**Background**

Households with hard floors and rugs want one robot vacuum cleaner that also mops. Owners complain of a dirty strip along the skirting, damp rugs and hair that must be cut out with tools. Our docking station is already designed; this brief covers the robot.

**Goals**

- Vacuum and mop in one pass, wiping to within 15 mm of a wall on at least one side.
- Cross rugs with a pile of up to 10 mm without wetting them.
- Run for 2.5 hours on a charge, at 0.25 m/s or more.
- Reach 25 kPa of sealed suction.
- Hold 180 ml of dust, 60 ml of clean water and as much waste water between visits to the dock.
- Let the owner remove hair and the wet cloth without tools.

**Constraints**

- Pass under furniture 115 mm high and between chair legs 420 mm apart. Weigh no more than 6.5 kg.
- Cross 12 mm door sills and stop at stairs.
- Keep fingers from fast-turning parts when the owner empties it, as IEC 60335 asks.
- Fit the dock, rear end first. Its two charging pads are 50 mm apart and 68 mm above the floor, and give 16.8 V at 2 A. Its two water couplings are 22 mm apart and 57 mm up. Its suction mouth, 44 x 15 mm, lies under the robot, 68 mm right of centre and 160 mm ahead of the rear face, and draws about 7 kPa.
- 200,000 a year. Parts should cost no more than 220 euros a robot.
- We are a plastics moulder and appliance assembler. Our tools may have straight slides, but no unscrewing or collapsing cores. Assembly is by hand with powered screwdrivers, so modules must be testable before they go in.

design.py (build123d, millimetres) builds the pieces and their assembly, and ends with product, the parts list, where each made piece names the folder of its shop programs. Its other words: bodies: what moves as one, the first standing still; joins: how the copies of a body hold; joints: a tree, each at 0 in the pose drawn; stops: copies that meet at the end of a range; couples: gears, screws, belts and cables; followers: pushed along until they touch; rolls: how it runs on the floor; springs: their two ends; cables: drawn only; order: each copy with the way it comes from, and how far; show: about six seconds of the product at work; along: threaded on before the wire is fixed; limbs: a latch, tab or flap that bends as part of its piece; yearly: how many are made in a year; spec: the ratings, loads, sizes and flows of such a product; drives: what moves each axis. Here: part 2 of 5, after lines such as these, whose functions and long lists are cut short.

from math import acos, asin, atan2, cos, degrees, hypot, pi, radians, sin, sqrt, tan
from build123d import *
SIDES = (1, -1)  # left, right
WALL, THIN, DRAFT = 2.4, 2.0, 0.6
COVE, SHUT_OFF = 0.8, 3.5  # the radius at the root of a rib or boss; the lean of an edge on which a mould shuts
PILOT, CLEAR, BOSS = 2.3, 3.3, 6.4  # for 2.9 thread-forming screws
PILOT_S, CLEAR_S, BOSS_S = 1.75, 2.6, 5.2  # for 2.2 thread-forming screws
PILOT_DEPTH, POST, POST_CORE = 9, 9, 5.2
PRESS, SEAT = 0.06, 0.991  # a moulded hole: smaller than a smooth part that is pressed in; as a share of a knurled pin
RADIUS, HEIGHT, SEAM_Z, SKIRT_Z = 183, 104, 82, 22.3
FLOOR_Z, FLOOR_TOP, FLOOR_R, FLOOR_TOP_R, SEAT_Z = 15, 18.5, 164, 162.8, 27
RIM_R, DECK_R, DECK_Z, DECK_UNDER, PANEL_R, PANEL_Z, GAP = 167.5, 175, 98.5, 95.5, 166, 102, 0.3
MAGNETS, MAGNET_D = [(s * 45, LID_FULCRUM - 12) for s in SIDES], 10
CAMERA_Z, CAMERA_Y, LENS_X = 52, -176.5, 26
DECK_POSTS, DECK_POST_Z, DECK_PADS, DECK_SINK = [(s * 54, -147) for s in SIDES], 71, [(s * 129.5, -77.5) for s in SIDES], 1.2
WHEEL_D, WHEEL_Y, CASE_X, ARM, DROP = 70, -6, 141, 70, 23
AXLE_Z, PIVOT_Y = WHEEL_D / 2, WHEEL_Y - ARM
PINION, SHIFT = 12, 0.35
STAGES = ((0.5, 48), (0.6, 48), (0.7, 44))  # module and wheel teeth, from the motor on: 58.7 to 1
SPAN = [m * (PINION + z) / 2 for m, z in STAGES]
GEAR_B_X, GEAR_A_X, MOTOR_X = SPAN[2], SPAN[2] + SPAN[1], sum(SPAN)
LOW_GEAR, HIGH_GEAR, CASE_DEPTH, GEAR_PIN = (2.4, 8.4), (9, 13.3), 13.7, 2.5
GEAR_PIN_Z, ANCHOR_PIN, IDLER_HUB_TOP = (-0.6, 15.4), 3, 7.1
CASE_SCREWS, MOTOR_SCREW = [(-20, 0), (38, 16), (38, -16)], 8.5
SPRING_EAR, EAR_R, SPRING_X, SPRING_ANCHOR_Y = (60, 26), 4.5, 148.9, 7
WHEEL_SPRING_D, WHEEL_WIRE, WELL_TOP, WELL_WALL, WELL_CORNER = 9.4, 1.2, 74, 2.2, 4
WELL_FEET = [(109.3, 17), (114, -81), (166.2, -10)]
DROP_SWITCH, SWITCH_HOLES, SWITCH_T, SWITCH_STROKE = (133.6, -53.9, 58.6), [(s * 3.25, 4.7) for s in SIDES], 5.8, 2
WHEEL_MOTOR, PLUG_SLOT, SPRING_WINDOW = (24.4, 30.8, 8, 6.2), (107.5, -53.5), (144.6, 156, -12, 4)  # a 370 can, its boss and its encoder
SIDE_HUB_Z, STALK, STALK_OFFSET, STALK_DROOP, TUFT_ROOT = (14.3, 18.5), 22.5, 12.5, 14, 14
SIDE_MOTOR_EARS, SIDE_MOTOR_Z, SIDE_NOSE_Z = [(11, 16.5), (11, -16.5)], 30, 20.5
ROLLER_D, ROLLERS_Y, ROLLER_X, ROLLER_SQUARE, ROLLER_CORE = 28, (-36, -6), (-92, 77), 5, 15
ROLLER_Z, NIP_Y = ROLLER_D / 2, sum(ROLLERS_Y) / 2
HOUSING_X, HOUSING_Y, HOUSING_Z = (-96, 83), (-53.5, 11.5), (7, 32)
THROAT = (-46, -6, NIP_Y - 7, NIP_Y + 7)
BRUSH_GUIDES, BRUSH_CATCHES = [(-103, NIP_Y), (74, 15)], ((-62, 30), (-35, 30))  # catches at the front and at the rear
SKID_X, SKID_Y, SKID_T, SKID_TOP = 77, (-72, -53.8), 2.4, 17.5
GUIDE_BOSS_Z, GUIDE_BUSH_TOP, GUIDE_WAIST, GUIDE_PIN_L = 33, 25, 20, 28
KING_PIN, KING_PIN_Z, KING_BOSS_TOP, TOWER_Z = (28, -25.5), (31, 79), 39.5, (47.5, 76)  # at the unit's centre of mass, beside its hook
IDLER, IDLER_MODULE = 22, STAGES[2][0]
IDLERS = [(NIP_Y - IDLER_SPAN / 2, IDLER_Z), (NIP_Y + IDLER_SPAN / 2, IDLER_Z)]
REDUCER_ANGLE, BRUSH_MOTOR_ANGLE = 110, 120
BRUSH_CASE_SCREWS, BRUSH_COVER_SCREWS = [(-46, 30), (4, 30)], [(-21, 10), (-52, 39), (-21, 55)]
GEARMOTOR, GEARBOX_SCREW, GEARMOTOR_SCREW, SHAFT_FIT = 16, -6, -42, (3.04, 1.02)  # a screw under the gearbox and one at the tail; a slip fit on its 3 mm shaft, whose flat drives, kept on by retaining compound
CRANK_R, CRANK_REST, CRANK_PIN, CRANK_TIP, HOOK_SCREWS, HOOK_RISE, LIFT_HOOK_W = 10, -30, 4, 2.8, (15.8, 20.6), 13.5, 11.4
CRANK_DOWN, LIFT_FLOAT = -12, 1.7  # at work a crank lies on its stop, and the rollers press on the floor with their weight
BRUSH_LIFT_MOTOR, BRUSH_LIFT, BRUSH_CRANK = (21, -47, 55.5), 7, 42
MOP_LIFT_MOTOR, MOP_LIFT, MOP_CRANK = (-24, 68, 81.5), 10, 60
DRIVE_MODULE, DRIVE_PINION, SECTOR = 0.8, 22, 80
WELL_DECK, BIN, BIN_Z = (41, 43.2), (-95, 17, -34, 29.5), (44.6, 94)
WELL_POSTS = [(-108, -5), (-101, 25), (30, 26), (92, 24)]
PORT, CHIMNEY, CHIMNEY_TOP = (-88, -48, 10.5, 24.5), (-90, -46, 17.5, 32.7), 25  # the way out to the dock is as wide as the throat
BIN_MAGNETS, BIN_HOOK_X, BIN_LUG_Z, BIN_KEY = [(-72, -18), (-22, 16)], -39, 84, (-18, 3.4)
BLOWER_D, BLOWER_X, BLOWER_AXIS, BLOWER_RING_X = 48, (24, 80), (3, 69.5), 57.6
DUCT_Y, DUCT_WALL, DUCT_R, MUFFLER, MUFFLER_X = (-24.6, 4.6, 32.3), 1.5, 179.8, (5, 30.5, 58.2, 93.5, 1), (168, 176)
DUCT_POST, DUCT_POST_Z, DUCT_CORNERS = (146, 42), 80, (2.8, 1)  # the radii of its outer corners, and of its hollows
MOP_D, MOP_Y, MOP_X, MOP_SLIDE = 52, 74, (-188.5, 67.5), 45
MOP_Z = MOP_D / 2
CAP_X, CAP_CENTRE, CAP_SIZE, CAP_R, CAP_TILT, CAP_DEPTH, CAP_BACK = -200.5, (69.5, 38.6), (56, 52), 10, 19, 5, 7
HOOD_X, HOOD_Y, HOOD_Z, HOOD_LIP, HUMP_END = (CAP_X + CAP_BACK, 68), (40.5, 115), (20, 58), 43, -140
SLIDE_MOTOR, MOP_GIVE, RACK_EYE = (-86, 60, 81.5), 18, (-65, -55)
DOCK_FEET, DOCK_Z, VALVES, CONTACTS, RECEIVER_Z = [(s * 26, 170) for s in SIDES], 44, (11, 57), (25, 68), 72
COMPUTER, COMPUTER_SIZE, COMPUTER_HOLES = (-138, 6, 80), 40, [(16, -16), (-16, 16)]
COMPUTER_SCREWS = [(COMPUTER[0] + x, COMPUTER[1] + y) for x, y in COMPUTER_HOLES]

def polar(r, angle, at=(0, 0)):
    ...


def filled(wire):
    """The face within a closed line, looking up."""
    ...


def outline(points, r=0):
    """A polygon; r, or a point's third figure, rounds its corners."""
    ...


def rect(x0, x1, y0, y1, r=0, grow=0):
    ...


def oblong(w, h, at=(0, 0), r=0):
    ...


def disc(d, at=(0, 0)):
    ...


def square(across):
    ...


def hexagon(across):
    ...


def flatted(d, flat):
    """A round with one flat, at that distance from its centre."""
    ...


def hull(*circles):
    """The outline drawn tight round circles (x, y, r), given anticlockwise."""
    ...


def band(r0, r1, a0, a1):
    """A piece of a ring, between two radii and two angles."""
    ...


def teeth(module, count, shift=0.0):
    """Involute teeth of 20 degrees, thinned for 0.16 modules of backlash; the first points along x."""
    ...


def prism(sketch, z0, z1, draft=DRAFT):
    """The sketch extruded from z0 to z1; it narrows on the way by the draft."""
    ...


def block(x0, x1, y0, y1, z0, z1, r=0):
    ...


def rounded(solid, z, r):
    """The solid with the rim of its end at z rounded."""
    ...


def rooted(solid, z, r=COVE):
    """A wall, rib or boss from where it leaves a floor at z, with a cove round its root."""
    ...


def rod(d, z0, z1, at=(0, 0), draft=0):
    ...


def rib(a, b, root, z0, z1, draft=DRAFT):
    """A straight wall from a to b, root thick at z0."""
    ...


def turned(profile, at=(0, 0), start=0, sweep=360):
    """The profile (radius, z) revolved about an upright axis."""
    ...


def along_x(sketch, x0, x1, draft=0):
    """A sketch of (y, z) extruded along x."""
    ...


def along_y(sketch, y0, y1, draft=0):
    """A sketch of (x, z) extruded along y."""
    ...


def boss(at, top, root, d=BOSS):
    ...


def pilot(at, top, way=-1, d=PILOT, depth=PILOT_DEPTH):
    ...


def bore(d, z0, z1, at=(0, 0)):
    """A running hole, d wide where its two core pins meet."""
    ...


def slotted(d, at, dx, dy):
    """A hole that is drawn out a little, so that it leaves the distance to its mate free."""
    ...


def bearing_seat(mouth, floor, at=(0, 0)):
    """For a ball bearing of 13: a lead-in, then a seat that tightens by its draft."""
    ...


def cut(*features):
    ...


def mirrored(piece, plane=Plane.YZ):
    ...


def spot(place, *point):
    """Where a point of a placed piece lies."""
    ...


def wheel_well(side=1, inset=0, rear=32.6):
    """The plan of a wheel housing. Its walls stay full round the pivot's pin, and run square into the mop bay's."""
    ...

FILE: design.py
def make_camera_bezel():
    with BuildPart() as part:
        add(prism(oblong(78.4, 30.4, r=5.2), -11, 0))
        cut(prism(oblong(74, 26, r=3), -11, -3.5), prism(oblong(72.4, 26.4, r=3.7), -1.5, 0, 0), prism(oblong(69.4, 21.6, r=2), -3.5, -1.5, 0))
    return part.part


def make_camera_window():
    with BuildPart() as part:
        add(prism(oblong(72, 26, r=3.5), -1.5, 0, 0))
        cut(rod(17, -1.5, 0, (LENS_X, 0)), rod(14.4, -1.5, 0, (-LENS_X, 0)))
    return part.part


DOCK_PLACE = Plane.XZ.location  # sketches in (x, z)


def make_dock_plate():
    """Carries the contacts, water valves and dock receiver in the rear wall"""
    face = RADIUS + 2.2
    with BuildPart() as part:
        add(along_y(rect(-41, 41, DOCK_Z - 4, SEAM_Z - 0.2, 4), 178, 190, 1) & (rod(2 * face, 0, HEIGHT) - rod(2 * RADIUS - 0.2, 0, HEIGHT)))
        # Flat lands for the contacts, bosses for the valves and receiver, and two feet
        for s in SIDES:
            add([along_y(oblong(20, 16, (s * CONTACTS[0], CONTACTS[1]), 2), 181.2, 184.6, 1), along_y(disc(12.4, (s * VALVES[0], VALVES[1])), 183.5, 177, 1), along_y(oblong(10, 2.6, (s * DOCK_FEET[0][0], DOCK_Z + 1.3)), 182, DOCK_FEET[0][1] - 4, 0.5)])
        add(along_y(disc(12.4, (0, RECEIVER_Z)), 183.5, 177, 1))
        cut(*(DOCK_PLACE * bore(8.06, -189.5, -176, p) for p in (VALVES, (-VALVES[0], VALVES[1]), (0, RECEIVER_Z))), *(prism(hull((x, y, CLEAR / 2), (x, y - 6, CLEAR / 2 + 0.1)), DOCK_Z - 1, DOCK_Z + 4, 0) for x, y in DOCK_FEET))
        cut(*(along_y(oblong(1.7, 6.2, (s * CONTACTS[0] + d * 6.45, CONTACTS[1])), 178, 190, -1) for s in SIDES for d in SIDES))
    return part.part


# ---------------------------------------------------------------- wheel modules
def arm_place(side):
    """A gear case: the origin on the axle, x toward the pivot, z outboard."""
    return Plane((side * CASE_X, WHEEL_Y, AXLE_Z), (0, -1, 0), (side, 0, 0)).location


def case_outline(inset=0):
    nose = [(61 - inset, 7 - inset / 5), (54.5 - inset * 1.09, 22), (-30, 22)]
    return (hull((0, 0, 20 - inset), (MOTOR_X, 0, 14.8 - inset)) & outline([*nose, *((x, -y) for x, y in nose[::-1])])).face()


def case_plate():
    """The plan of a gear case's plate, with its screw lugs and the ear for the spring."""
    return case_outline() + [disc(BOSS_S + 1, p) for p in CASE_SCREWS] + hull((SPRING_EAR[0] - 5, 8, 5.5), (*SPRING_EAR, EAR_R))


CASE_PINS = [(GEAR_A_X, 0), (GEAR_B_X, 0), SPRING_EAR]


def pin_sockets(points, face, end, way):
    """Features of the blind sockets in a gear case or its cover, between which the pins are shut in."""
    add([rod(4.6, face + way * THIN, end + way * 1.4, p, 1) for p in points])
    cut(*(rod(GEAR_PIN + 0.06, face, end + way * 0.2, p) for p in points))


def make_right_gear_case():
    """The pins and teeth in it are greased for life before the cover goes on, with a silicone grease that PC-ABS stands."""
    with BuildPart() as part:
        add([prism(case_plate() + hull((MOTOR_X, 0, 14.8), (ARM, 0, 5)), 0, THIN, 0), prism(case_outline(0.15), THIN, CASE_DEPTH, 0.8)])
        cut(rounded(prism(case_outline(THIN), THIN, CASE_DEPTH, -DRAFT), THIN, THIN / 2))
        add([*(boss(p, CASE_DEPTH, THIN, BOSS_S) for p in CASE_SCREWS), rib((60, 11.6), (SPRING_EAR[0] + 3.2, SPRING_EAR[1] - 1), 1.7, THIN, CASE_DEPTH) - prism(case_outline(1), 0, CASE_DEPTH + 1, 0)])
        # Bearing boss, and the motor's barrel, which runs out into the pivot's eye
        add([rooted(rod(18, 0, -12, draft=DRAFT), 0, THIN / 2), prism(hull((MOTOR_X, 0, 14.6), (ARM, 0, 4.8)), 0, -14), rod(8.8, -14, -16, (ARM, 0), DRAFT)])
        cut(rod(24.8, 0, -14.1, (MOTOR_X, 0), -DRAFT), bearing_seat(THIN, -3), bore(10.8, -7, -3), bearing_seat(-12, -7), bore(4.12, -16, THIN, (ARM, 0)))
        cut(rod(8.1, 0, THIN, (MOTOR_X, 0)), *(rod(3.3, 0, THIN, (MOTOR_X, s * MOTOR_SCREW)) for s in SIDES))
        cut(*(pilot(p, CASE_DEPTH, d=PILOT_S, depth=11) for p in CASE_SCREWS))
        add(rod(4.6, 0, -10, SPRING_EAR, 1))  # the finger that presses the drop switch
        pin_sockets(CASE_PINS, THIN, GEAR_PIN_Z[0], -1)
    return part.part


def make_left_gear_case():
    return mirrored(make_right_gear_case(), Plane.XZ)


def make_right_gear_cover():
    with BuildPart() as part:
        add(prism(case_plate(), CASE_DEPTH, CASE_DEPTH + THIN, 0))
        cut(*(rod(CLEAR_S, CASE_DEPTH, CASE_DEPTH + THIN, p) for p in CASE_SCREWS))
        pin_sockets(CASE_PINS, CASE_DEPTH, GEAR_PIN_Z[1], 1)
    return part.part


def make_left_gear_cover():
    return mirrored(make_right_gear_cover(), Plane.XZ)


def make_first_gear():
    with BuildPart() as part:
        add([prism(teeth(*STAGES[0], -SHIFT), LOW_GEAR[0], 5.9, 0), prism(teeth(STAGES[1][0], PINION, SHIFT), 5.9, HIGH_GEAR[1], 0)])
        cut(turned([(3, LOW_GEAR[0]), (9.6, LOW_GEAR[0]), (9.4, 3.9), (3.2, 3.9)]), rod(GEAR_PIN + 0.12, LOW_GEAR[0], HIGH_GEAR[1]))
    return part.part


def make_second_gear():
    with BuildPart() as part:
        add([prism(teeth(STAGES[2][0], PINION, SHIFT), LOW_GEAR[0], HIGH_GEAR[0], 0), prism(teeth(*STAGES[1], -SHIFT), *HIGH_GEAR, 0)])
        cut(turned([(3.2, HIGH_GEAR[1]), (11.6, HIGH_GEAR[1]), (11.4, 11), (3.4, 11)]), rod(GEAR_PIN + 0.12, LOW_GEAR[0], HIGH_GEAR[1]))
    return part.part


AXLE_HEX, AXLE_D, AXLE_TIP, AXLE_END, AXLE_STEP = 7, 5.99, 5.6, -21, -12

AXLE_NOSE = [(0, AXLE_END), (AXLE_TIP / 2 - 0.4, AXLE_END), (AXLE_TIP / 2, AXLE_END + 0.7), (AXLE_TIP / 2, AXLE_STEP - 0.4)]


def make_axle_gear():
    with BuildPart() as part:
        add(prism(teeth(*STAGES[2], -SHIFT), *LOW_GEAR, 0))
        cut(*(turned([(6.2, z), (12.2, z), (12, z + way * 1.8), (6.4, z + way * 1.8)]) for z, way in zip(LOW_GEAR, SIDES)), prism(hexagon(AXLE_HEX - 0.06), *LOW_GEAR, 0))
    return part.part


def make_axle():
    """Its hexagon drives from the gear; the wheel is pressed on the knurled tip."""
    with BuildPart() as part:
        add([turned([*AXLE_NOSE, (AXLE_D / 2, AXLE_STEP), (AXLE_D / 2, THIN), (0, THIN)]), prism(hexagon(AXLE_HEX), THIN, LOW_GEAR[1], 0)])
    return part.part


HUB_Z, HUB_R = (-22, -1), (30.75, 31)


def make_wheel_hub():
    z0, z1 = HUB_Z
    with BuildPart() as part:
        add(turned([(0, z0), (HUB_R[0], z0), (HUB_R[1], z1), (HUB_R[1] - WALL, z1), (HUB_R[0] - WALL, z0 + WALL, WALL / 2), (5.4, z0 + WALL, WALL / 2), (5.3, -13.2), (4, -12), (0, -12)]))
        add([rooted(rib(polar(4.6, 60 * k), polar(29.5, 60 * k), 1.5, z0 + 1, -14), z0 + WALL, WALL / 4) for k in range(6)])
        cut(bore(AXLE_TIP - 0.1, z0, -12), turned([(0, -12.9), (2.6, -12.9), (3.2, -12), (0, -12)]))
    return part.part


def make_tyre():
    """Two rows of staggered lugs."""
    z0, z1 = HUB_Z
    with BuildPart() as part:
        add(turned([(HUB_R[0], z0), (33.3, z0), (33.5, (z0 + z1) / 2), (33.3, z1), (HUB_R[1], z1)]))
        add([prism(band(32.5, WHEEL_D / 2, 20 * k + turn - 6, 20 * k + turn + 6), (z0 + z1) / 2, z, 1) for z, turn in ((z0, 10), (z1, 0)) for k in range(18)])
    return part.part


def ear_at(drop):
    """y and z of the spring's ear when the arm has dropped so many degrees."""
    dy, dz = ARM - SPRING_EAR[0], SPRING_EAR[1]
    return polar(hypot(dy, dz), degrees(atan2(dz, dy)) - drop, (PIVOT_Y, AXLE_Z))


PIVOT_X, ANCHOR_X = (122.2, 146.2), (141.5, 161.5)


def wheel_room(side=1):
    """The inside of a wheel housing."""
    return rounded(prism(wheel_well(side, WELL_WALL), SEAT_Z, WELL_TOP - THIN, 0.5), WELL_TOP - THIN, WELL_WALL / 2)


def make_left_wheel_housing():
    roof, (stop_y, stop_z) = WELL_TOP - THIN, ear_at(DROP)
    switch = [(DROP_SWITCH[0] + x, DROP_SWITCH[1] + y) for x, y in SWITCH_HOLES]
    with BuildPart() as part:
        add([rounded(prism(wheel_well(), SEAT_Z, WELL_TOP, 0.5), WELL_TOP, 1.5 * THIN), *(prism(oblong(10, 8, (x + (1 if x < 112 else -1 if x > 160 else 0), y), 3) if y > -80 else oblong(8, 11.4, (x, y + 1.5), 3), SEAT_Z, SEAT_Z + WALL, 0) for x, y in WELL_FEET)])
        cut(wheel_room())
        # One web stops the arm both ways: the ear drops against its front edge, and the case rises against its lower edge
        front = stop_y + EAR_R
        web = rooted(prism(rect(CASE_X, CASE_X + 2.2, front, WHEEL_Y + 5), stop_z - 2, roof + 1, -0.5), roof)
        add(web - prism(rect(CASE_X - 1, CASE_X + 4, front + 4, WHEEL_Y + 6), stop_z - 3, AXLE_Z + 20, 0.5))
        # The spring's anchor rib and the boss of the drop switch
        (x0, x1), y = ANCHOR_X, SPRING_ANCHOR_Y
        anchor = outline([(x0, y - 5), (x0 + 2.4, y - 5), (x0 + 2.4, y + 4, 1.2), (x1 - 1.4, y + 4), (x1 - 1.4, y + 6), (x0, y + 6, 3)])
        ribs = [(anchor, ear_at(0)[1] - 4), (hull(*((*p, BOSS_S / 2) for p in switch)), DROP_SWITCH[2])]
        add([rooted(prism(plan, tip, roof + 1, -0.5), roof) for plan, tip in ribs])
        cut(along_x(disc(4 * SEAT, (PIVOT_Y, AXLE_Z)), PIVOT_X[0] - 0.3, PIVOT_X[1] + 1), along_x(disc(ANCHOR_PIN * SEAT, (SPRING_ANCHOR_Y, ear_at(0)[1])), ANCHOR_X[0] - 1, ANCHOR_X[1] + 1))
        cut(*(rod(CLEAR, SEAT_Z, SEAT_Z + WALL, p) for p in WELL_FEET), *(pilot(p, DROP_SWITCH[2], 1, PILOT_S, 12) for p in switch))
        # A boss for the lidar deck, a slot that passes the module's plug, and a window through which the spring is drawn on to its pin
        add(rooted(boss(DECK_PADS[0], WELL_TOP - PILOT_DEPTH - 0.5, roof + 1), roof))
        cut(pilot(DECK_PADS[0], WELL_TOP, depth=8.2), prism(oblong(7, 17, PLUG_SLOT, 1.5), roof - WELL_WALL / 2, WELL_TOP, 0), block(*SPRING_WINDOW, roof - COVE, WELL_TOP, 2))
    return part.part


def make_right_wheel_housing():
    """It also carries the navigation computer."""
    with BuildPart() as part:
        mirror(make_left_wheel_housing(), about=Plane.YZ)
        add([boss(p, COMPUTER[2], WELL_TOP - 1, BOSS_S) for p in COMPUTER_SCREWS])
        cut(*(pilot(p, COMPUTER[2], d=PILOT_S, depth=6) for p in COMPUTER_SCREWS))
    return part.part


# ---------------------------------------------------------------- side brushes
TUFT_SECTION, HUB_FOOT, HUB_TOP = (4.4, 2.4), 13.1, SIDE_NOSE_Z - 0.6
SIDE_GROOVE = (0.7, 2.2)  # in the shaft, measured from the motor's nose
STALKS = [Rot(0, 0, 120 * k) * Pos(0, STALK_OFFSET, SIDE_HUB_Z[0]) * Rot(0, STALK_DROOP, 0) for k in range(3)]


def make_side_brush_hub():
    """Three stalks leave it at a tangent, and droop toward the floor."""
    z0, z1 = SIDE_HUB_Z
    with BuildPart() as part:
        add(turned([(0, HUB_FOOT), (3.9, HUB_FOOT), (4.2, z0), (14, z0), (13.8, z1), (4, z1), (3.9, HUB_TOP), (0, HUB_TOP)]))
        plan = outline([(0.5, -3.6), (STALK, -3.6), (STALK, 3.6), (8, 3.6), (0.5, 1)])
        add([stalk * prism(plan, 0, way * 2.1, STALK_DROOP + 1.3) for stalk in STALKS for way in SIDES])
        add([stalk * prism(plan, 0, 3, -STALK_DROOP - 1.3) & rod(28, 0, z0) for stalk in STALKS])
        cut(turned([(4.2, z0 + 1.8), (11.6, z0 + 1.8), (11.8, z1), (4, z1)]), prism(flatted(4.06, 1.53), SIDE_NOSE_Z - SIDE_SHAFT_L, HUB_TOP, 0))
        # A springy finger, whose barb clicks into the shaft's groove; the window under the barb saves a slide
        root, catch = z0 + 0.8, SIDE_NOSE_Z - SIDE_GROOVE[1]
        cut(block(-4.5, -1, -2.4, 2.4, root, HUB_TOP), block(-2.1, -1, -1.6, 1.6, HUB_FOOT, HUB_TOP))
        add(along_y(outline([(-3, root - 0.5), (-2.1, root - 0.5), (-2.1, catch - 0.05), (-1.65, catch + 0.4), (-1.65, catch + 0.65), (-2.1, HUB_TOP), (-3, HUB_TOP)]), -1.6, 1.6))
        cut(*(stalk * along_x(oblong(*TUFT_SECTION), TUFT_ROOT, STALK + 1) for stalk in STALKS))
    return part.part


def make_tuft():
    rows = [(STALK + 1, 0, 0, *TUFT_SECTION), (34, 0.5, 0.2, 4.8, 2.6), (47, 1, 1, 5.3, 2.7), (60, 0.6, 2.5, 5.9, 2.7), (72, -0.8, 4.7, 6.6, 2.8)]
    with BuildPart() as part:
        add([along_x(oblong(*TUFT_SECTION), TUFT_ROOT, STALK + 1), Solid.make_loft([Plane.YZ.offset(x) * oblong(w, h, (y, z), 1).outer_wire() for x, y, z, w, h in rows])])
    return part.part


# ---------------------------------------------------------------- brush unit
REDUCER = polar(IDLER_MODULE * (IDLER + PINION + SHIFT) / 2, REDUCER_ANGLE, IDLERS[0])  # spread by the sum of the two gears' shifts
BRUSH_MOTOR = polar(SPAN[1], BRUSH_MOTOR_ANGLE, REDUCER)
ROLLER_AXES = [(y, ROLLER_Z) for y in ROLLERS_Y]
BRUSH_CASE_PLACE = Plane.YZ.offset(HOUSING_X[1]).location
CATCH_Z, ROLLER_CAP = 21, 10


def hook_feet(motor):
    """The two screws of a lift hook, and the height of their bosses."""
    y, z = polar(CRANK_R, CRANK_REST, motor[1:])
    return [(motor[0] + x, y) for x in HOOK_SCREWS], z + CRANK_PIN / 2 - HOOK_RISE


def housing_section(inset=0):
    (y0, y1), (z0, z1) = HOUSING_Y, HOUSING_Z
    return outline([(y0 + inset, z0), (y1 - inset, z0), (y1 - inset - 0.3, z1 - inset, 12 - inset), (y0 + inset + 0.3, z1 - inset, 12 - inset)])


def brush_housing_room():
    inner = (along_x(housing_section(THIN), -100, 100) & prism(rect(HOUSING_X[0] + WALL, 110, -70, 30), HOUSING_Z[0], HOUSING_Z[1])).solid()
    inner = inner.fillet(THIN / 2, inner.faces().sort_by(Axis.X)[0].edges().sort_by(Axis.Z)[1:])
    mouth = ROLLER_CAP + 1.4  # each slot leads its cap in, and narrows to 0.1 a side at the cap's shoulders
    return [inner, *(prism(oblong(12, mouth, (HOUSING_X[0], y)), HOUSING_Z[0], ROLLER_Z + ROLLER_CAP / 2 + 0.05, SHUT_OFF) for y in ROLLERS_Y)]


def make_brush_housing():
    (x0, x1), (z0, z1), (feet, foot_z) = HOUSING_X, HOUSING_Z, hook_feet(BRUSH_LIFT_MOTOR)
    with BuildPart() as part:
        add(along_x(housing_section(), -100, x1) & prism(rect(x0, 110, -70, 30), z0, z1))
        # Throat, bushes for the end guides, catches for the frame, and bosses for the king pin and the hook
        add([rooted(prism(rect(*THROAT, 4, 1.8), 47, z1 - 1, -DRAFT), z1, THIN / 2), *(rod(9, z0, GUIDE_BUSH_TOP, p, 0.5) for p in BRUSH_GUIDES), rib(BRUSH_GUIDES[0], (x0 + 1, NIP_Y), 3, z0, GUIDE_BUSH_TOP - 1), boss(KING_PIN, KING_BOSS_TOP, z1 - 1, 8), *(boss(p, foot_z, z1 - 1, BOSS_S) for p in feet)])
        add([prism(oblong(12, 3, (x, y)), z0, CATCH_Z, 0.5) for row, y in zip(BRUSH_CATCHES, (HOUSING_Y[0] + 0.4, HOUSING_Y[1] - 0.4)) for x in row])
        cut(*brush_housing_room())
        add([prism(rect(x1 - 7, x1 + 1, y - 2.6, y + 2.6), z, z + way * 2.8, 1) & block(x0, x1, -70, 30, 0, 50) for y, z in BRUSH_CASE_SCREWS for way in SIDES])
        cut(prism(rect(*THROAT, 2.2), z1 - THIN - 0.1, 47, -0.5), rod(4 * SEAT, z1 - THIN - 0.1, KING_BOSS_TOP, KING_PIN))
        # The end guides only keep the unit from turning: their slots are waisted, so that they cannot bind
        cut(*(prism(slotted(4.3, p, 0.5, 0), GUIDE_WAIST, z, -2) for p in BRUSH_GUIDES for z in (z0, GUIDE_BUSH_TOP)))
        cut(*(pilot(p, foot_z, d=PILOT_S, depth=7) for p in feet), *(along_x(disc(PILOT_S, p), x1 - 5.5, x1) for p in BRUSH_CASE_SCREWS))
    return part.part


def brush_case_outline(inset=0):
    return hull(*((*p, r - inset) for p, r in ((ROLLER_AXES[0], 10.9), (ROLLER_AXES[1], 10.9), (IDLERS[1], 12.5), (BRUSH_MOTOR, 14.6))))


BRUSH_MOTOR_PITCH, ROLLER_BUSH = 16, (12, 10, 6)  # the M2.5 holes of a 385 motor; a sintered bush
ROLLER_HUB = ROLLER_BUSH[1] - 0.2  # nylon, with room to swell in its bush
BRUSH_MOTOR_SCREWS = [polar(BRUSH_MOTOR_PITCH / 2, BRUSH_MOTOR_ANGLE + s * 90, BRUSH_MOTOR) for s in SIDES]


def brush_case_walls(inset=0):
    return (brush_case_outline(inset) + disc(35.4 - 2 * inset, REDUCER)).face()


def make_brush_gear_case():
    """The pins and teeth in it are greased for life, like those of the wheels."""
    with BuildPart() as part:
        add([prism(brush_case_walls() + rect(*HOUSING_Y, HOUSING_Z[0], HOUSING_Z[1] + 1.5, 3) + [disc(BOSS_S + 1, p) for p in BRUSH_COVER_SCREWS], 0, THIN, 1), prism(brush_case_walls(0.15), THIN, CASE_DEPTH, 0.8)])
        cut(rounded(prism(brush_case_walls(THIN), THIN, CASE_DEPTH, -0.5), THIN, COVE))
        add([*(boss(p, CASE_DEPTH, THIN, BOSS_S) for p in BRUSH_COVER_SCREWS), *(rod(15.4, 0, -5, p, DRAFT) for p in ROLLER_AXES), *(rod(5, 0, -2.8, p, 2) for p in IDLERS)])
        cut(*(turned([(0, THIN), (6.3, THIN), (6, THIN - 0.4), (5.95, THIN - ROLLER_BUSH[2]), (5.15, THIN - ROLLER_BUSH[2]), (5.15, -5), (0, -5)], p) for p in ROLLER_AXES), *(rod(GEAR_PIN * SEAT, -2.8, THIN, p) for p in IDLERS), rod(10.1, 0, THIN, BRUSH_MOTOR))
        cut(*(rod(2.8, 0, THIN, p) for p in BRUSH_MOTOR_SCREWS), *(rod(CLEAR_S, 0, THIN, p) for p in BRUSH_CASE_SCREWS), *(pilot(p, CASE_DEPTH, d=PILOT_S, depth=11) for p in BRUSH_COVER_SCREWS))
        pin_sockets([REDUCER], THIN, GEAR_PIN_Z[0], -1)
    return part.part


def make_brush_gear_cover():
    with BuildPart() as part:
        add(prism(brush_case_walls() + [disc(BOSS_S + 1, p) for p in BRUSH_COVER_SCREWS], CASE_DEPTH, CASE_DEPTH + THIN, 0))
        add([rod(3.6, CASE_DEPTH, LOW_GEAR[1] + 0.3, p, 1) for p in (ROLLER_AXES[1], polar(4, 240, ROLLER_AXES[0]))])  # they keep the gears in
        cut(*(rod(CLEAR_S, CASE_DEPTH, CASE_DEPTH + THIN, p) for p in BRUSH_COVER_SCREWS))
        pin_sockets([REDUCER], CASE_DEPTH, GEAR_PIN_Z[1], 1)
    return part.part


def make_idler_gear():
    with BuildPart() as part:
        add(prism(teeth(IDLER_MODULE, IDLER, -SHIFT / 2), *LOW_GEAR, 0))
        cut(turned([(2.9, LOW_GEAR[1]), (5, LOW_GEAR[1]), (4.8, 4.6), (3.1, 4.6)]), rod(7, IDLER_HUB_TOP, LOW_GEAR[1]), rod(GEAR_PIN + 0.12, *LOW_GEAR))
    return part.part


def make_roller_gear():
    """Its hub runs in a bronze bush; the square socket is wide enough to let the roller tilt out by 7 degrees."""
    with BuildPart() as part:
        add([prism(teeth(IDLER_MODULE, IDLER, SHIFT / 2), *LOW_GEAR, 0), rod(ROLLER_HUB, LOW_GEAR[0], -5, draft=0.5)])
        cut(prism(square(ROLLER_SQUARE + 0.45), -4.2, 0.6, 0.5), prism(square(ROLLER_SQUARE + 0.45), -4.2, -5, -20), rod(5, 0.6, 6.2, draft=1))
    return part.part


SHAFT_X, JOURNAL = (-99, HOUSING_X[1]), (4.6, 7)


def make_roller_shaft():
    (x0, x1), (d, length) = SHAFT_X, JOURNAL
    with BuildPart() as part:
        add([prism(square(ROLLER_SQUARE), x0 + length, x1, 0), turned([(0, x0), (d / 2 - 0.5, x0), (d / 2, x0 + 0.5), (d / 2, x0 + length), (0, x0 + length)])])
    return part.part


def make_rubber_roller():
    """A sleeve with six fins in a chevron, moulded over the core."""
    (z0, z1), twist = ROLLER_X, 30
    fin = outline([(8.5, -1), (ROLLER_D / 2 - 0.02, -0.6), (ROLLER_D / 2 - 0.02, 0.6), (8.5, 1)]).outer_wire()
    row = lambda k, f, z: Pos(0, 0, (z0 + z1) / 2 * (1 - f) + z * f) * Rot(0, 0, 60 * k + 15 + twist * f) * fin
    with BuildPart() as part:
        add(rod(19, z0, z1))
        add([Solid.make_loft([row(k, 1, z0), row(k, 0.5, z0), row(k, 0, z0), row(k, 0.5, z1), row(k, 1, z1)], ruled=True) for k in range(6)])
        cut(rod(ROLLER_CORE, z0, z1))
    return part.part


def roller_core_holes():
    return [square(ROLLER_SQUARE - PRESS), *(band(4.6, ROLLER_CORE / 2 - 1.2, 90 * k + 8, 90 * k + 82) for k in range(4))]


def make_roller_core():
    with BuildPart() as part:
        add(rod(ROLLER_CORE, *ROLLER_X))
        cut(*(prism(hole, *ROLLER_X, 0) for hole in roller_core_holes()))
    return part.part


def make_roller_cap():
    """The bearing of a roller's free end."""
    z = HOUSING_X[0] + WALL + 0.3
    with BuildPart() as part:
        add([prism(oblong(ROLLER_CAP, ROLLER_CAP, r=2.5), z, SHAFT_X[0] - THIN, 0.5), rod(14, z, ROLLER_X[0] - 0.2)])
        cut(rod(JOURNAL[0] + 0.14, SHAFT_X[0] - 0.3, ROLLER_X[0]))
    return part.part


HOOK_W, BARB_SLOPE = 9.4, 30  # a barb's underside rises so many degrees from level
BARB_Z = (CATCH_Z - 0.05, CATCH_Z - 0.05 + tan(radians(BARB_SLOPE)))  # its root and its nose
FRAME_RIM, FRAME_RIM_H, FRAME_RIM_X = (0.3, 2.7), 5, ((-SKID_X, SKID_X), (HOUSING_X[0], 68))  # its faces, off the housing's wall; its ends, at the front and at the rear


def frame_catches():
    """For each arm of the brush frame: its x, the y of the catch's face, and the way outward."""
    return [(x, y + way * 1.1, way) for row, y, way in zip(BRUSH_CATCHES, HOUSING_Y, (-1, 1)) for x in row]


def frame_windows(top):
    z = HOUSING_Z[0] - WALL
    return [prism(rect(x - HOOK_W / 2, x + HOOK_W / 2, y - way * 2, y + way * 6), z, top, 3) & prism(rect(x - 9, x + 9, y - way * 6, y + way * 0.3), z, top, 0.5) for x, y, way in frame_catches()]


SKID_RAMP = tan(radians(30))
SKID_TOE = HOUSING_Z[0] - WALL + (HOUSING_Y[0] - SKID_Y[0]) * SKID_RAMP


def make_brush_frame():
    """It snaps under the housing and keeps the rollers in; a pull of 10 N a hook rides the ramps off. Its skids lift the unit over a sill."""
    (y0, y1), z = HOUSING_Y, HOUSING_Z[0]
    sole = z - WALL
    with BuildPart() as part:
        add(prism(outline([(-101.5, y0 + 12.3, 0.5), (-98, y0 + 12.3, 0.5), (-98, y0 - 2.9), (HOUSING_X[1] - 0.3, y0 - 2.9), (HOUSING_X[1] - 0.3, y1 + 2.9), (-101.5, y1 + 2.9)], 3), z, sole, 1))
        cut(*(along_x(outline([(y, sole), (y + way * 4, sole), (y + way * 4, sole + 4 * SKID_RAMP)]), -110, 110) for y, way in ((y0, -1), (y1, 1))))
        cut(block(ROLLER_X[0] - 1.2, ROLLER_X[1] + 1, y0 + 3.5, y1 - 3.5, sole, z, 2), *(along_x(disc(15.8, p), ROLLER_X[1], HOUSING_X[1]) for p in ROLLER_AXES))
        add([block(-100.5, HOUSING_X[0] - 0.5, y - 4, y + 4, z, ROLLER_Z - ROLLER_CAP / 2) for y in ROLLERS_Y])
        skid = outline([(y0, sole), (y0, z), (SKID_Y[1], z), (SKID_Y[1] - 0.3, SKID_TOP), (SKID_Y[0], SKID_TOP), (SKID_Y[0], SKID_TOE)])
        add([along_x(skid, s * SKID_X - 2, s * SKID_X + 2) & prism(oblong(SKID_T, 60, (s * SKID_X, y0)), sole, SKID_TOP, 0.5) for s in SIDES])
        # A rim stiffens each long bar and roots its hooks; pockets in it pass the housing's catches
        pockets = [prism(rect(x - 6.5, x + 6.5, y - way * 3, y + way * 0.3), z, z + FRAME_RIM_H, -1) for x, y, way in frame_catches()]
        add([prism(rect(*ends, *(y + way * d for d in FRAME_RIM)), z, z + FRAME_RIM_H, 1) - pockets for ends, y, way in zip(FRAME_RIM_X, HOUSING_Y, (-1, 1))])
        for x, y, way in frame_catches():
            hook = [(0.1, z), (1.8, z), (1.65, CATCH_Z + 2), (0.9, CATCH_Z + 4), (0.5, CATCH_Z + 4), (-0.9, BARB_Z[1] + 0.35), (-0.9, BARB_Z[1]), (0.1, BARB_Z[0])]
            add(along_x(outline([(y + way * d, h) for d, h in hook]), x - 6, x + 6) & prism(oblong(HOOK_W, 12, (x, y)), sole, CATCH_Z + 4, 3))
        cut(*frame_windows(BARB_Z[0]))
    return part.part


LIP = (2, 3.8, 167)


def make_squeegee():
    with BuildPart() as part:
        add(along_x(oblong(*LIP[:2]), -LIP[2] / 2, LIP[2] / 2))
    return part.part


# ---------------------------------------------------------------- lifts and pinions
def gearmotor_place(at, shaft):
    """A gearmotor: the origin in the middle of its face, z along the shaft, y up."""
    return Plane(at, Vector(0, 0, 1).cross(Vector(shaft)), shaft).location


def gearmotor_seat(place):
    """The points of a gearmotor's two screws on its seat."""
    return [spot(place, 0, -GEARMOTOR / 2, z) for z in (GEARBOX_SCREW, GEARMOTOR_SCREW)]


BRUSH_LIFT_PLACE, MOP_LIFT_PLACE, SLIDE_PLACE = gearmotor_place(BRUSH_LIFT_MOTOR, (1, 0, 0)), gearmotor_place(MOP_LIFT_MOTOR, (1, 0, 0)), gearmotor_place(SLIDE_MOTOR, (0, -1, 0))
COVER_PLACE = gearmotor_place((HOOD_X[1], MOP_Y, MOP_Z + DRIVE_MODULE * (SECTOR + DRIVE_PINION) / 2), (1, 0, 0))


def crank_stop(motor):
    """The plan and the height of the ledge on which a crank ends its way down, and finds its zero."""
    y, z = polar(CRANK_R, CRANK_REST + CRANK_DOWN, motor[1:])
    return rect(motor[0] - 5, motor[0] + 4.3, y - 2, y + 3), z - CRANK_TIP


CRANK_Z, PINION_Z = (0.5, 4.3, 9.8), (0.5, 5)


def make_crank():
    """Of steel, since it stalls on its ledge to find its zero."""
    with BuildPart() as part:
        add([prism(hull((0, 0, 4), (CRANK_R, 0, CRANK_TIP)), *CRANK_Z[:2], 0), rod(CRANK_PIN, *CRANK_Z[1:], (CRANK_R, 0))])
        cut(prism(flatted(*SHAFT_FIT), *CRANK_Z[:2], 0))
    return part.part


def make_lift_hook():
    """It lies on the crank's pin, so that what hangs on it can float up."""
    top, tail = HOOK_RISE + WALL, HOOK_SCREWS[1] + 3
    with BuildPart() as part:
        add(along_y(outline([(5, top), (5, HOOK_RISE), (10.4, HOOK_RISE), (10.6, 0), (tail, 0), (tail, THIN), (13.4, THIN), (13.2, top)]), -LIFT_HOOK_W, LIFT_HOOK_W))
        add(prism(rect(0, 40, -LIFT_HOOK_W / 2, LIFT_HOOK_W / 2), 0, top, SHUT_OFF), mode=Mode.INTERSECT)
        cut(*(rod(CLEAR_S, 0, THIN, (x, 0)) for x in HOOK_SCREWS))
    return part.part


def pinion_plan():
    """Its teeth are stubbed, so that the punches have no thin tips."""
    return teeth(DRIVE_MODULE, DRIVE_PINION) & disc(DRIVE_MODULE * (DRIVE_PINION + 1.5))


def make_drive_pinion():
    with BuildPart() as part:
        add(prism(pinion_plan(), *PINION_Z, 0))
        cut(prism(flatted(*SHAFT_FIT), *PINION_Z, 0))
    return part.part


# ---------------------------------------------------------------- bin and blower
OUTLET_D, INLET_BORE, FILTER_X, BOOT_D, BOOT_FACE, RING_W, RING_BORE = 26, 28, (0, 12), 38, 19.6, 14, BLOWER_D - 1
THIN_FOAM, THICK_FOAM, BIN_LID_Z = 2, 4, BIN_Z[1] + 1.4  # each gasket is squeezed by about 30 percent


def bin_key(grow=0):
    """The plan of the rib that lets the bin in one way round only."""
    y, reach = BIN_KEY
    return rect(BIN[0] - reach, BIN[0] + 1, y - 1.2, y + 1.2, grow=grow)


PORT_WAY = (*CHIMNEY[:2], PORT[2] - 1, PORT[3] + 1.6)


def spout(grow=0):
    """The chute from the bin's port to the chassis's chimney; the mop bay's wall closes its back."""
    z0, z1 = CHIMNEY_TOP + 0.2, WELL_DECK[0]
    side = outline([(PORT_WAY[2] - grow, z1), (CHIMNEY[2] - grow, z0), (CHIMNEY[3] - 0.3, z0), (CHIMNEY[3] - 0.3, z1)])
    width = lambda draft: prism(rect(*CHIMNEY[:2], 0, 40, grow=grow), z1, z0, draft)
    return along_x(side, -100, -40) & (width(DRAFT) if grow else width(DRAFT) + (width(-DRAFT) & block(-100, -40, PORT_WAY[3], 40, z0, z1)))

def make_bin_well():
    """The deck over the brush unit, with the bin's well and the blower's cradle."""
    (z0, z1), (y, z) = WELL_DECK, BLOWER_AXIS
    (nose, tail), (ledge, ledge_z) = gearmotor_seat(BRUSH_LIFT_PLACE), crank_stop(BRUSH_LIFT_MOTOR)
    deck, cove = outline([(-113, -28), (-100, -28), (-100, -57), (20.5, -57), (20.5, -25.5), (81.5, -25.5), (81.5, 17), (98, 17), (98, 30), (84, 30), (84, 32.4), (-98, 32.4), (-101, 29.5), (-106, 25), (-104, 2), (-113, 2)]), (z1 - z0) / 2
    with BuildPart() as part:
        add(prism(deck, z0, z1, 0))
        add([rooted(prism(rect(*BIN, 6, 2.9), z1, DECK_UNDER - 0.2, 0.5), z1, cove) & prism(deck, z1, DECK_Z, 0), spout(THIN)])
        cut(*(rod(5.8, z1, z1 + cove, p) for p in WELL_POSTS))
        cut(rounded(prism(rect(*BIN, 3.5, 0.1), z1, DECK_Z, -0.5), z1, cove), along_x(hull((y, z, 19), (y, z + 40, 20)), BIN[1] - 2, BIN[1] + 6), prism(rect(BIN_HOOK_X - 7.6, BIN_HOOK_X + 7.6, BIN[2] - 4, BIN[3] + 4), BIN_LUG_Z - 4, DECK_Z, -1))
        cut(prism(bin_key(0.3), z1, DECK_Z, -0.5), spout())
        # Seats for the magnets that hold the bin down, the crank's ledge and a cradle for the blower's boot
        add([*(boss(p, BIN_Z[0], z1 - 1, MAGNET_D + 4) for p in BIN_MAGNETS), prism(ledge, z0, ledge_z), rooted(prism(rect(BLOWER_X[0] + 1, BLOWER_X[0] + 3.4, y - 16, y + 16), z1 - 1, z - 8, 0.5), z1)])
        cut(*(rod(MAGNET_D + 0.1, BIN_Z[0] - 2, BIN_Z[0], p) for p in BIN_MAGNETS), along_x(disc(BOOT_D, BLOWER_AXIS), BLOWER_X[0], BLOWER_X[0] + 5))
        # Cradle for the blower's rubber ring
        add([rooted(prism(rect(BLOWER_RING_X + s * 4, BLOWER_RING_X + s * 6.4, y - 28.4, y + 28.4), z1 - 1, z - 2, 0.5), z1, 0.5) & prism(deck, z1, DECK_Z, 0) for s in SIDES])
        cut(along_x(disc(BLOWER_D + 2 * THIN, BLOWER_AXIS), BLOWER_RING_X - 8, BLOWER_RING_X + 8))
        # The tower in which the king pin slides; bosses for the end guides and the lift motor
        add([rod(13, z0, TOWER_Z[0] + THIN, KING_PIN, DRAFT), rod(8, z1, TOWER_Z[1], KING_PIN, DRAFT), *(rooted(boss(p, GUIDE_BOSS_Z, z0 + 1, 8), z0) for p in BRUSH_GUIDES), boss(nose[:2], nose[2], z1 - 1, 10), boss(tail[:2], tail[2], z1 - 1)])
        cut(rod(9.2, z0, TOWER_Z[0], KING_PIN, 1), bore(4.1, *TOWER_Z, KING_PIN), *(rod(4 * SEAT, GUIDE_BOSS_Z, z1, p) for p in BRUSH_GUIDES))
        cut(rod(6.4, z0, nose[2] - WALL, nose[:2], 1), rod(CLEAR, z0, nose[2], nose[:2]), rod(PILOT_S, z0, tail[2], tail[:2]))
        cut(prism(rect(*THROAT, 4.5, 2.6), z0, z1, 0), block(*PORT_WAY, z0, z1), *(rod(CLEAR, z0, z1, p) for p in WELL_POSTS))
    return part.part


def grown(limits, by, r):
    x0, x1, y0, y1 = limits[:4]
    return x0 - by, x1 + by, y0 - by, y1 + by, r


FILTER_FACE = (BIN[2] + 2.75, BIN[3] - 2.75, BIN_Z[0] + THIN, BIN_Z[0] + THIN + 44)
GASKETS = {  # outline, window and thickness
    "throat": (grown(THROAT, 5.4, 6), grown(THROAT, 1.3, 3.5), THIN_FOAM),
    "port": ((PORT[0] - 6.4, PORT[1] + 6.2, PORT[2] - 9.2, BIN[3] - 0.2, 3), (PORT[0] - 2.2, PORT[1] + 2.2, PORT[2] - 5.7, PORT[3] + 1.7, 2), THIN_FOAM),
    "lid": (grown(BIN, 0.4, 4.4), grown(BIN, -2.7, 1.3), THIN_FOAM),
    "filter": (grown(FILTER_FACE, 0, 2), grown(FILTER_FACE, -5, 2), THICK_FOAM),
}


def gasket(name):
    outside, window, thickness = GASKETS[name]
    with BuildPart() as part:
        add(prism(rect(*outside), 0, thickness, 0))
        cut(prism(rect(*window), 0, thickness, 0))
    return part.part


def make_throat_gasket():
    """It lies between deck and bin, and wipes the throat of the brush housing."""
    return gasket("throat")


def make_port_gasket():
    return gasket("port")


def make_lid_gasket():
    return gasket("lid")


def make_filter_gasket():
    """It rings the filter's clean face, so that no air passes it by."""
    return gasket("filter")


def make_inlet_gasket():
    with BuildPart() as part:
        add(rod(BOOT_D, 0, THICK_FOAM))
        cut(rod(INLET_BORE, 0, THICK_FOAM))
    return part.part


STANDPIPE_Z, FLAP_PEGS = BIN_Z[0] + 16, [(x, THROAT[3] + 6.6) for x in (THROAT[0] + 6, THROAT[1] - 6)]
GRIP, GRIP_DEPTH, HANDLE = (BIN_HOOK_X - 25, BIN_HOOK_X + 25, -10, 18), 15, (7, 3)


def bin_sides():
    """For each long side of the bin: its y, and the way outward."""
    return zip(BIN[2:], (-1, 1))


def bin_room(step=0):
    floor = BIN_Z[0] + THIN + step
    return rounded(prism(rect(*BIN, 2, -THIN), BIN_Z[1], floor, 0.5), floor, THIN / 2)


def make_bin():
    z0, z1 = BIN_Z
    with BuildPart() as part:
        add(prism(rect(*BIN, 4), z1, z0, 0.5))
        cut(bin_room())
        # Standpipe over the throat with two pegs for its flap, the key, and the ribs that hold the filter
        add([*(boss(p, STANDPIPE_Z, z0 + 1, 5) for p in FLAP_PEGS), *(rod(2.2, STANDPIPE_Z, STANDPIPE_Z + 2.5, p, 1) for p in FLAP_PEGS), prism(bin_key(), z1, z0 + 0.5, 0.5) - prism(rect(*BIN, 2, -1), z1, z0, 0.5)])
        add([rooted(prism(rect(*THROAT, 6.2, 4.6), z0 + 1, STANDPIPE_Z), z0 + THIN), *(rib((FILTER_X[0] - 1, y), (FILTER_X[0] - 1, y + way * 4.5), 2, z0 + 1, z1 - 4, 0.5) for y, way in ((BIN[2] + 1.4, 1), (BIN[3] - 1.4, -1)))])
        cut(prism(rect(*THROAT, 4.4, 2.6), z0, STANDPIPE_Z), along_x(disc(OUTLET_D, BLOWER_AXIS), BIN[1] - 4, BIN[1] + 1))
        # The port, in a step of the floor that seats the emptying flap
        step = outline([(BIN[0] + 1, FLAP[2] - THIN), (FLAP[1] + THIN, FLAP[2] - THIN, 4), (FLAP[1] + THIN, BIN[3] - 1), (BIN[0] + 1, BIN[3] - 1, 3)])
        add(prism(step, z0 + 1, z0 + FLAP_SEAT + 2 * THIN) - bin_room(FLAP_SEAT))
        cut(prism(rect(*FLAP, 0.3), z0, z0 + FLAP_SEAT), block(*PORT, z0, z0 + FLAP_SEAT + THIN, 2))
        # Cups for the magnets, lugs for the lid's hooks, and a chamfer that leads past the inlet's gasket
        add([*(boss(p, z0 + 2 + THIN, z0 + 1, MAGNET_D + 4) for p in BIN_MAGNETS), *(prism(oblong(9, 2, (BIN_HOOK_X, y)), z1, BIN_LUG_Z, 0.5) for y, way in bin_sides())])
        cut(*(rod(MAGNET_D + 0.1, z0, z0 + 2, p) for p in BIN_MAGNETS), along_y(outline([(BIN[1] - 2, z0), (BIN[1], z0), (BIN[1], z0 + 2)]), *BIN[2:]))
    return part.part


def lid_windows():
    """Over each barb of the bin's lid."""
    top, x = BIN_LID_Z + THIN, BIN_HOOK_X
    return [prism(rect(x - 5, x + 5, y - way * 0.8, y + way * 6), top, BIN_LUG_Z, 3) & prism(rect(x - 9, x + 9, y - way * 6, y + way * 1.3), top, BIN_LUG_Z, 0.5) for y, way in bin_sides()]


def make_bin_lid():
    """Two hooks draw it on to its gasket; two fingers reach under the handle in its hollow."""
    z, x = BIN_LID_Z, BIN_HOOK_X
    with BuildPart() as part:
        add([prism(rect(*BIN, 4.4, 0.4), z, z + THIN, 0), prism(rect(*BIN, 1.25, -2.75), z, z - 4, 0.5)])
        cut(rounded(prism(rect(*BIN, 1, -4.3), z, z - 4, -1), z, COVE))
        for y, way in bin_sides():
            add([block(x - 7, x + 7, y - way, y + way * 2.5, z, z + THIN), prism(rect(x - 7, x + 7, y + way * 1.1, y + way * 2.5), z, BIN_LUG_Z - 3, 0.5)])
            add(along_x(outline([(y + way * d, BIN_LUG_Z - h) for d, h in ((1.5, 0), (0.1, 0), (0.1, 0.4), (1.5, 3))]), x - 4, x + 4))
        cut(*lid_windows())
        add(rooted(rounded(prism(rect(*GRIP, 7, 1.8), z, z - GRIP_DEPTH, 3), z - GRIP_DEPTH, 1.5 * THIN), z, THIN / 2))
        cut(rounded(prism(rect(*GRIP, 5), z + THIN, z + THIN - GRIP_DEPTH, 3), z + THIN - GRIP_DEPTH, THIN / 2))
        add([prism(rect(x - 1.2, x + 1.2, y + way * 0.3, y - way * 3), z + 1.4 - GRIP_DEPTH, z + THIN - HANDLE[1], 0.5) & prism(rect(*GRIP, 6, 1), z, z - GRIP_DEPTH, 3) for y, way in zip(GRIP[2:], (-1, 1))])
    return part.part


def make_bin_handle():
    """Welded on two ledges across the lid's hollow."""
    top, (w, t) = BIN_LID_Z + THIN, HANDLE
    with BuildPart() as part:
        add(prism(rect(BIN_HOOK_X - w / 2, BIN_HOOK_X + w / 2, GRIP[2] + 0.2, GRIP[3] - 0.2, 0.6), top - t, top, 3))
    return part.part


FLAP, FLAP_T, FLAP_SEAT = (PORT[0] - 1.3, PORT[1] + 1.3, PORT[2] - 5, PORT[3] + 1.2, 2), 2, 1
FLAP_Z = BIN_Z[0] + FLAP_SEAT - FLAP_T
INLET_FLAP, INLET_FLAP_T, FLAP_HOLE = (THROAT[0] - 3.8, THROAT[1] + 3.6, THROAT[2] - 3.6, THROAT[3] + 9.6, 5), 1, 2


def make_inlet_flap():
    """The air lifts it; at rest it keeps the dirt in the bin."""
    with BuildPart() as part:
        add(prism(rect(*INLET_FLAP), 0, INLET_FLAP_T, 0))
        cut(*(rod(FLAP_HOLE, 0, INLET_FLAP_T, p) for p in FLAP_PEGS))
    return part.part


def make_emptying_flap():
    """The dock's suction pulls it open; it is stiff enough to span the port against the blower's."""
    with BuildPart() as part:
        add(prism(rect(*FLAP), 0, FLAP_T, 0))
    return part.part


def make_inlet_boot():
    """It carries the blower's nose, and the gasket that seals on the bin."""
    x = BLOWER_X[0]
    with BuildPart() as part:
        add(turned([(INLET_BORE / 2, BOOT_FACE), (BOOT_D / 2, BOOT_FACE), (BOOT_D / 2, x + 7), (15.6, x + 7), (15.6, x), (INLET_BORE / 2, x)]))
    return part.part


DUCT_X, DUCT_LEAD = (BLOWER_RING_X + RING_W / 2 - 0.1, CASE_X + 21), (104, DUCT_Y[1])  # the blower's lead lies in the joint


def duct_section(inset=0, way=1):
    """The duct's front (-1) or rear (1) half seen from the front: round the blower's tail, over the brush drive and the wheel, and down to the vents.

    The mop's leads cross in its dip. The end on which the blower's ring seals keeps square edges.
    """
    (x, end), (r, hollow), deck, top = DUCT_X, DUCT_CORNERS, WELL_DECK[1], DECK_UNDER - 0.2
    tail = [(end, WELL_TOP, hollow), (end, 56.4), (190, 56.4), (190, top)] if way > 0 else [(end, WELL_TOP), (end, top)]
    face = outline([(x, deck), (82.4, deck), (82.4, 65.5, hollow), (108, 65.5), (113.4, WELL_TOP, hollow), *tail, (103, top), (99, 89.5, hollow), (87, 89.5, hollow), (83, top), (x, top)], r)
    return filled(face.outer_wire().offset_2d(-inset)) if inset else (face + rect(x, x + 2 * r, deck, top)).face()


def duct_half(way, inset=0):
    """The outside of a half, or its inside, from the joint to its rounded floor."""
    floor = DUCT_Y[1 + way] - way * inset
    return Plane.XZ * rounded(prism(duct_section(inset, way), -DUCT_Y[1], -floor, 0.5), -floor, 1.5 * DUCT_WALL - inset)


def duct_room(way):
    """The inside of a half, with the ways in for the blower and its lead."""
    half = along_y(rect(BLOWER_RING_X - 2, 200, 0, HEIGHT), DUCT_Y[1], DUCT_Y[1 + way], SHUT_OFF)
    return [duct_half(way, DUCT_WALL) & rod(2 * DUCT_R, 0, HEIGHT), along_x(disc(BLOWER_D + 0.2, BLOWER_AXIS), 0, BLOWER_RING_X + 10) & half, rod(3.4, 64, 68, DUCT_LEAD) & half]


def make_duct_front():
    """Three ribs locate it in the rear half, to which it is welded."""
    split = DUCT_Y[1]
    with BuildPart() as part:
        add([duct_half(-1), along_y(duct_section() & rect(DUCT_X[1] - 2 * DUCT_CORNERS[0], DUCT_R - 0.2, 0, HEIGHT), split, split - DUCT_WALL)])
        cut(*duct_room(-1))
        add([along_y(oblong(*size, at), split + 1.5, DUCT_Y[0] + 1, -0.5) for size, at in (((1.2, 2.2), (135, WELL_TOP + 2.2)), ((1.2, 2.2), (135, DECK_UNDER - 2.4)), ((2.2, 1.2), (80.2, 47.5)))])
        cut(along_y(duct_section() - duct_section(DUCT_WALL + 0.1), split, split + 2))
    return part.part


def make_duct_rear():
    """Its open end lies against the vents, and its forked lug is screwed to a post of the chassis."""
    (x, y), z = DUCT_POST, DUCT_POST_Z
    lug = prism(oblong(10, THIN + 0.16, (x, z + THIN / 2)), -DUCT_Y[2], -y - 4, 0.5)
    with BuildPart() as part:
        add([duct_half(1) & rod(2 * DUCT_R, 0, HEIGHT), Plane.XZ * rooted(lug, -DUCT_Y[2])])
        cut(*duct_room(1), prism(hull((x, y, CLEAR / 2), (x, y + 6, CLEAR / 2 + 0.1)), z - 1, z + 3, 0))
    return part.part


def make_muffler():
    """Open-cell foam that fills the duct's end, so that all the exhaust passes through it."""
    with BuildPart() as part:
        add(prism(rect(*MUFFLER), 0, MUFFLER_X[1] - MUFFLER_X[0], 0))
    return part.part


def make_blower_ring():
    with BuildPart() as part:
        add(rod(BLOWER_D + 2 * THIN, -RING_W / 2, RING_W / 2))
        cut(rod(RING_BORE, -RING_W / 2, RING_W / 2))
    return part.part


# ---------------------------------------------------------------- mop
CAP_PLACE = Plane.YZ.location * Pos(*CAP_CENTRE, CAP_X) * Rot(0, 0, -CAP_TILT)
MOP_PLACE = Plane.YZ.location * Pos(MOP_Y, MOP_Z)  # on the roller's axis, with z along the product's x
CAP_BEARING = spot(CAP_PLACE.inverse(), CAP_X, MOP_Y, MOP_Z)[:2]
BEARING_X, BARB, BARB_W, RING_X, RING_BORE_D = -189, (18, 22.5), 7, -189.1, 19
LID_T, LID_PEGS = 2.4, [(-120, 96), (50, 96)]
RAISED_LID = (-138, -131, 63.5)  # the ramp of the water bar, and its height over the hump


def on_cap(u, v):
    """y and z of a point on the end cap."""
    return spot(CAP_PLACE, u, v, 0)[1:]


def hump_section(inset):
    u, v, r = CAP_SIZE[0] / 2 - 0.7 - inset, CAP_SIZE[1] / 2 - 0.7 - inset, CAP_R - 0.7 - inset
    rear = on_cap(u - 3, v)
    return outline([on_cap(-u, -24), (100.8 - inset, on_cap(-u, -24)[1]), (100.4 - inset, rear[1] - tan(radians(CAP_TILT)) * (100.4 - inset - rear[0]), r), (*on_cap(-u, v), r)])


def hood_section(inset, y0):
    (y1, (z0, z1)) = HOOD_Y[1], HOOD_Z
    return outline([(y0 + inset, z0 - 1), (y1 - inset, z0 - 1), (y1 - inset - 0.4, z1 - inset, 3.5 - inset), (y0 + inset + 0.4, z1 - inset, 3.5 - inset)])


def between_x(x0, x1):
    """A slab whose ends lean in as they rise."""
    return prism(rect(x0, x1, 0, 150), 10, 80)


def hood_room():
    """All that lies inside the hood and under its edges."""
    x0, x1 = HOOD_X
    return [along_x(hump_section(THIN), -210, 0) & between_x(-210, HUMP_END - THIN), along_x(hood_section(THIN, HOOD_Y[0]), -200, 90) & between_x(HUMP_END - 3.2, 90), along_x(hood_section(THIN, 60), -200, 0) & between_x(-176, -100),
            prism(rect(-185.5, 90, 20, 104), 10, HOOD_LIP, 3.2), prism(rect(-210, -170, 60, 105.5), 10, HOOD_LIP, 3.2), block(-210, -170, 20, 70, 10, 33.5), prism(rect(-185.3, -166.3, 20, 57.7), 10, 48, 3.2), block(-210, 90, 20, 130, 10, HOOD_Z[0])]


def channel_profile(lift, bottom):
    x0, x1, z = RAISED_LID
    return outline([(-200, bottom[0]), (x0, bottom[0]), (x1, bottom[1]), (80, bottom[1]), (80, HOOD_Z[1] + lift), (x1, HOOD_Z[1] + lift), (x0, z + lift), (-200, z + lift)])
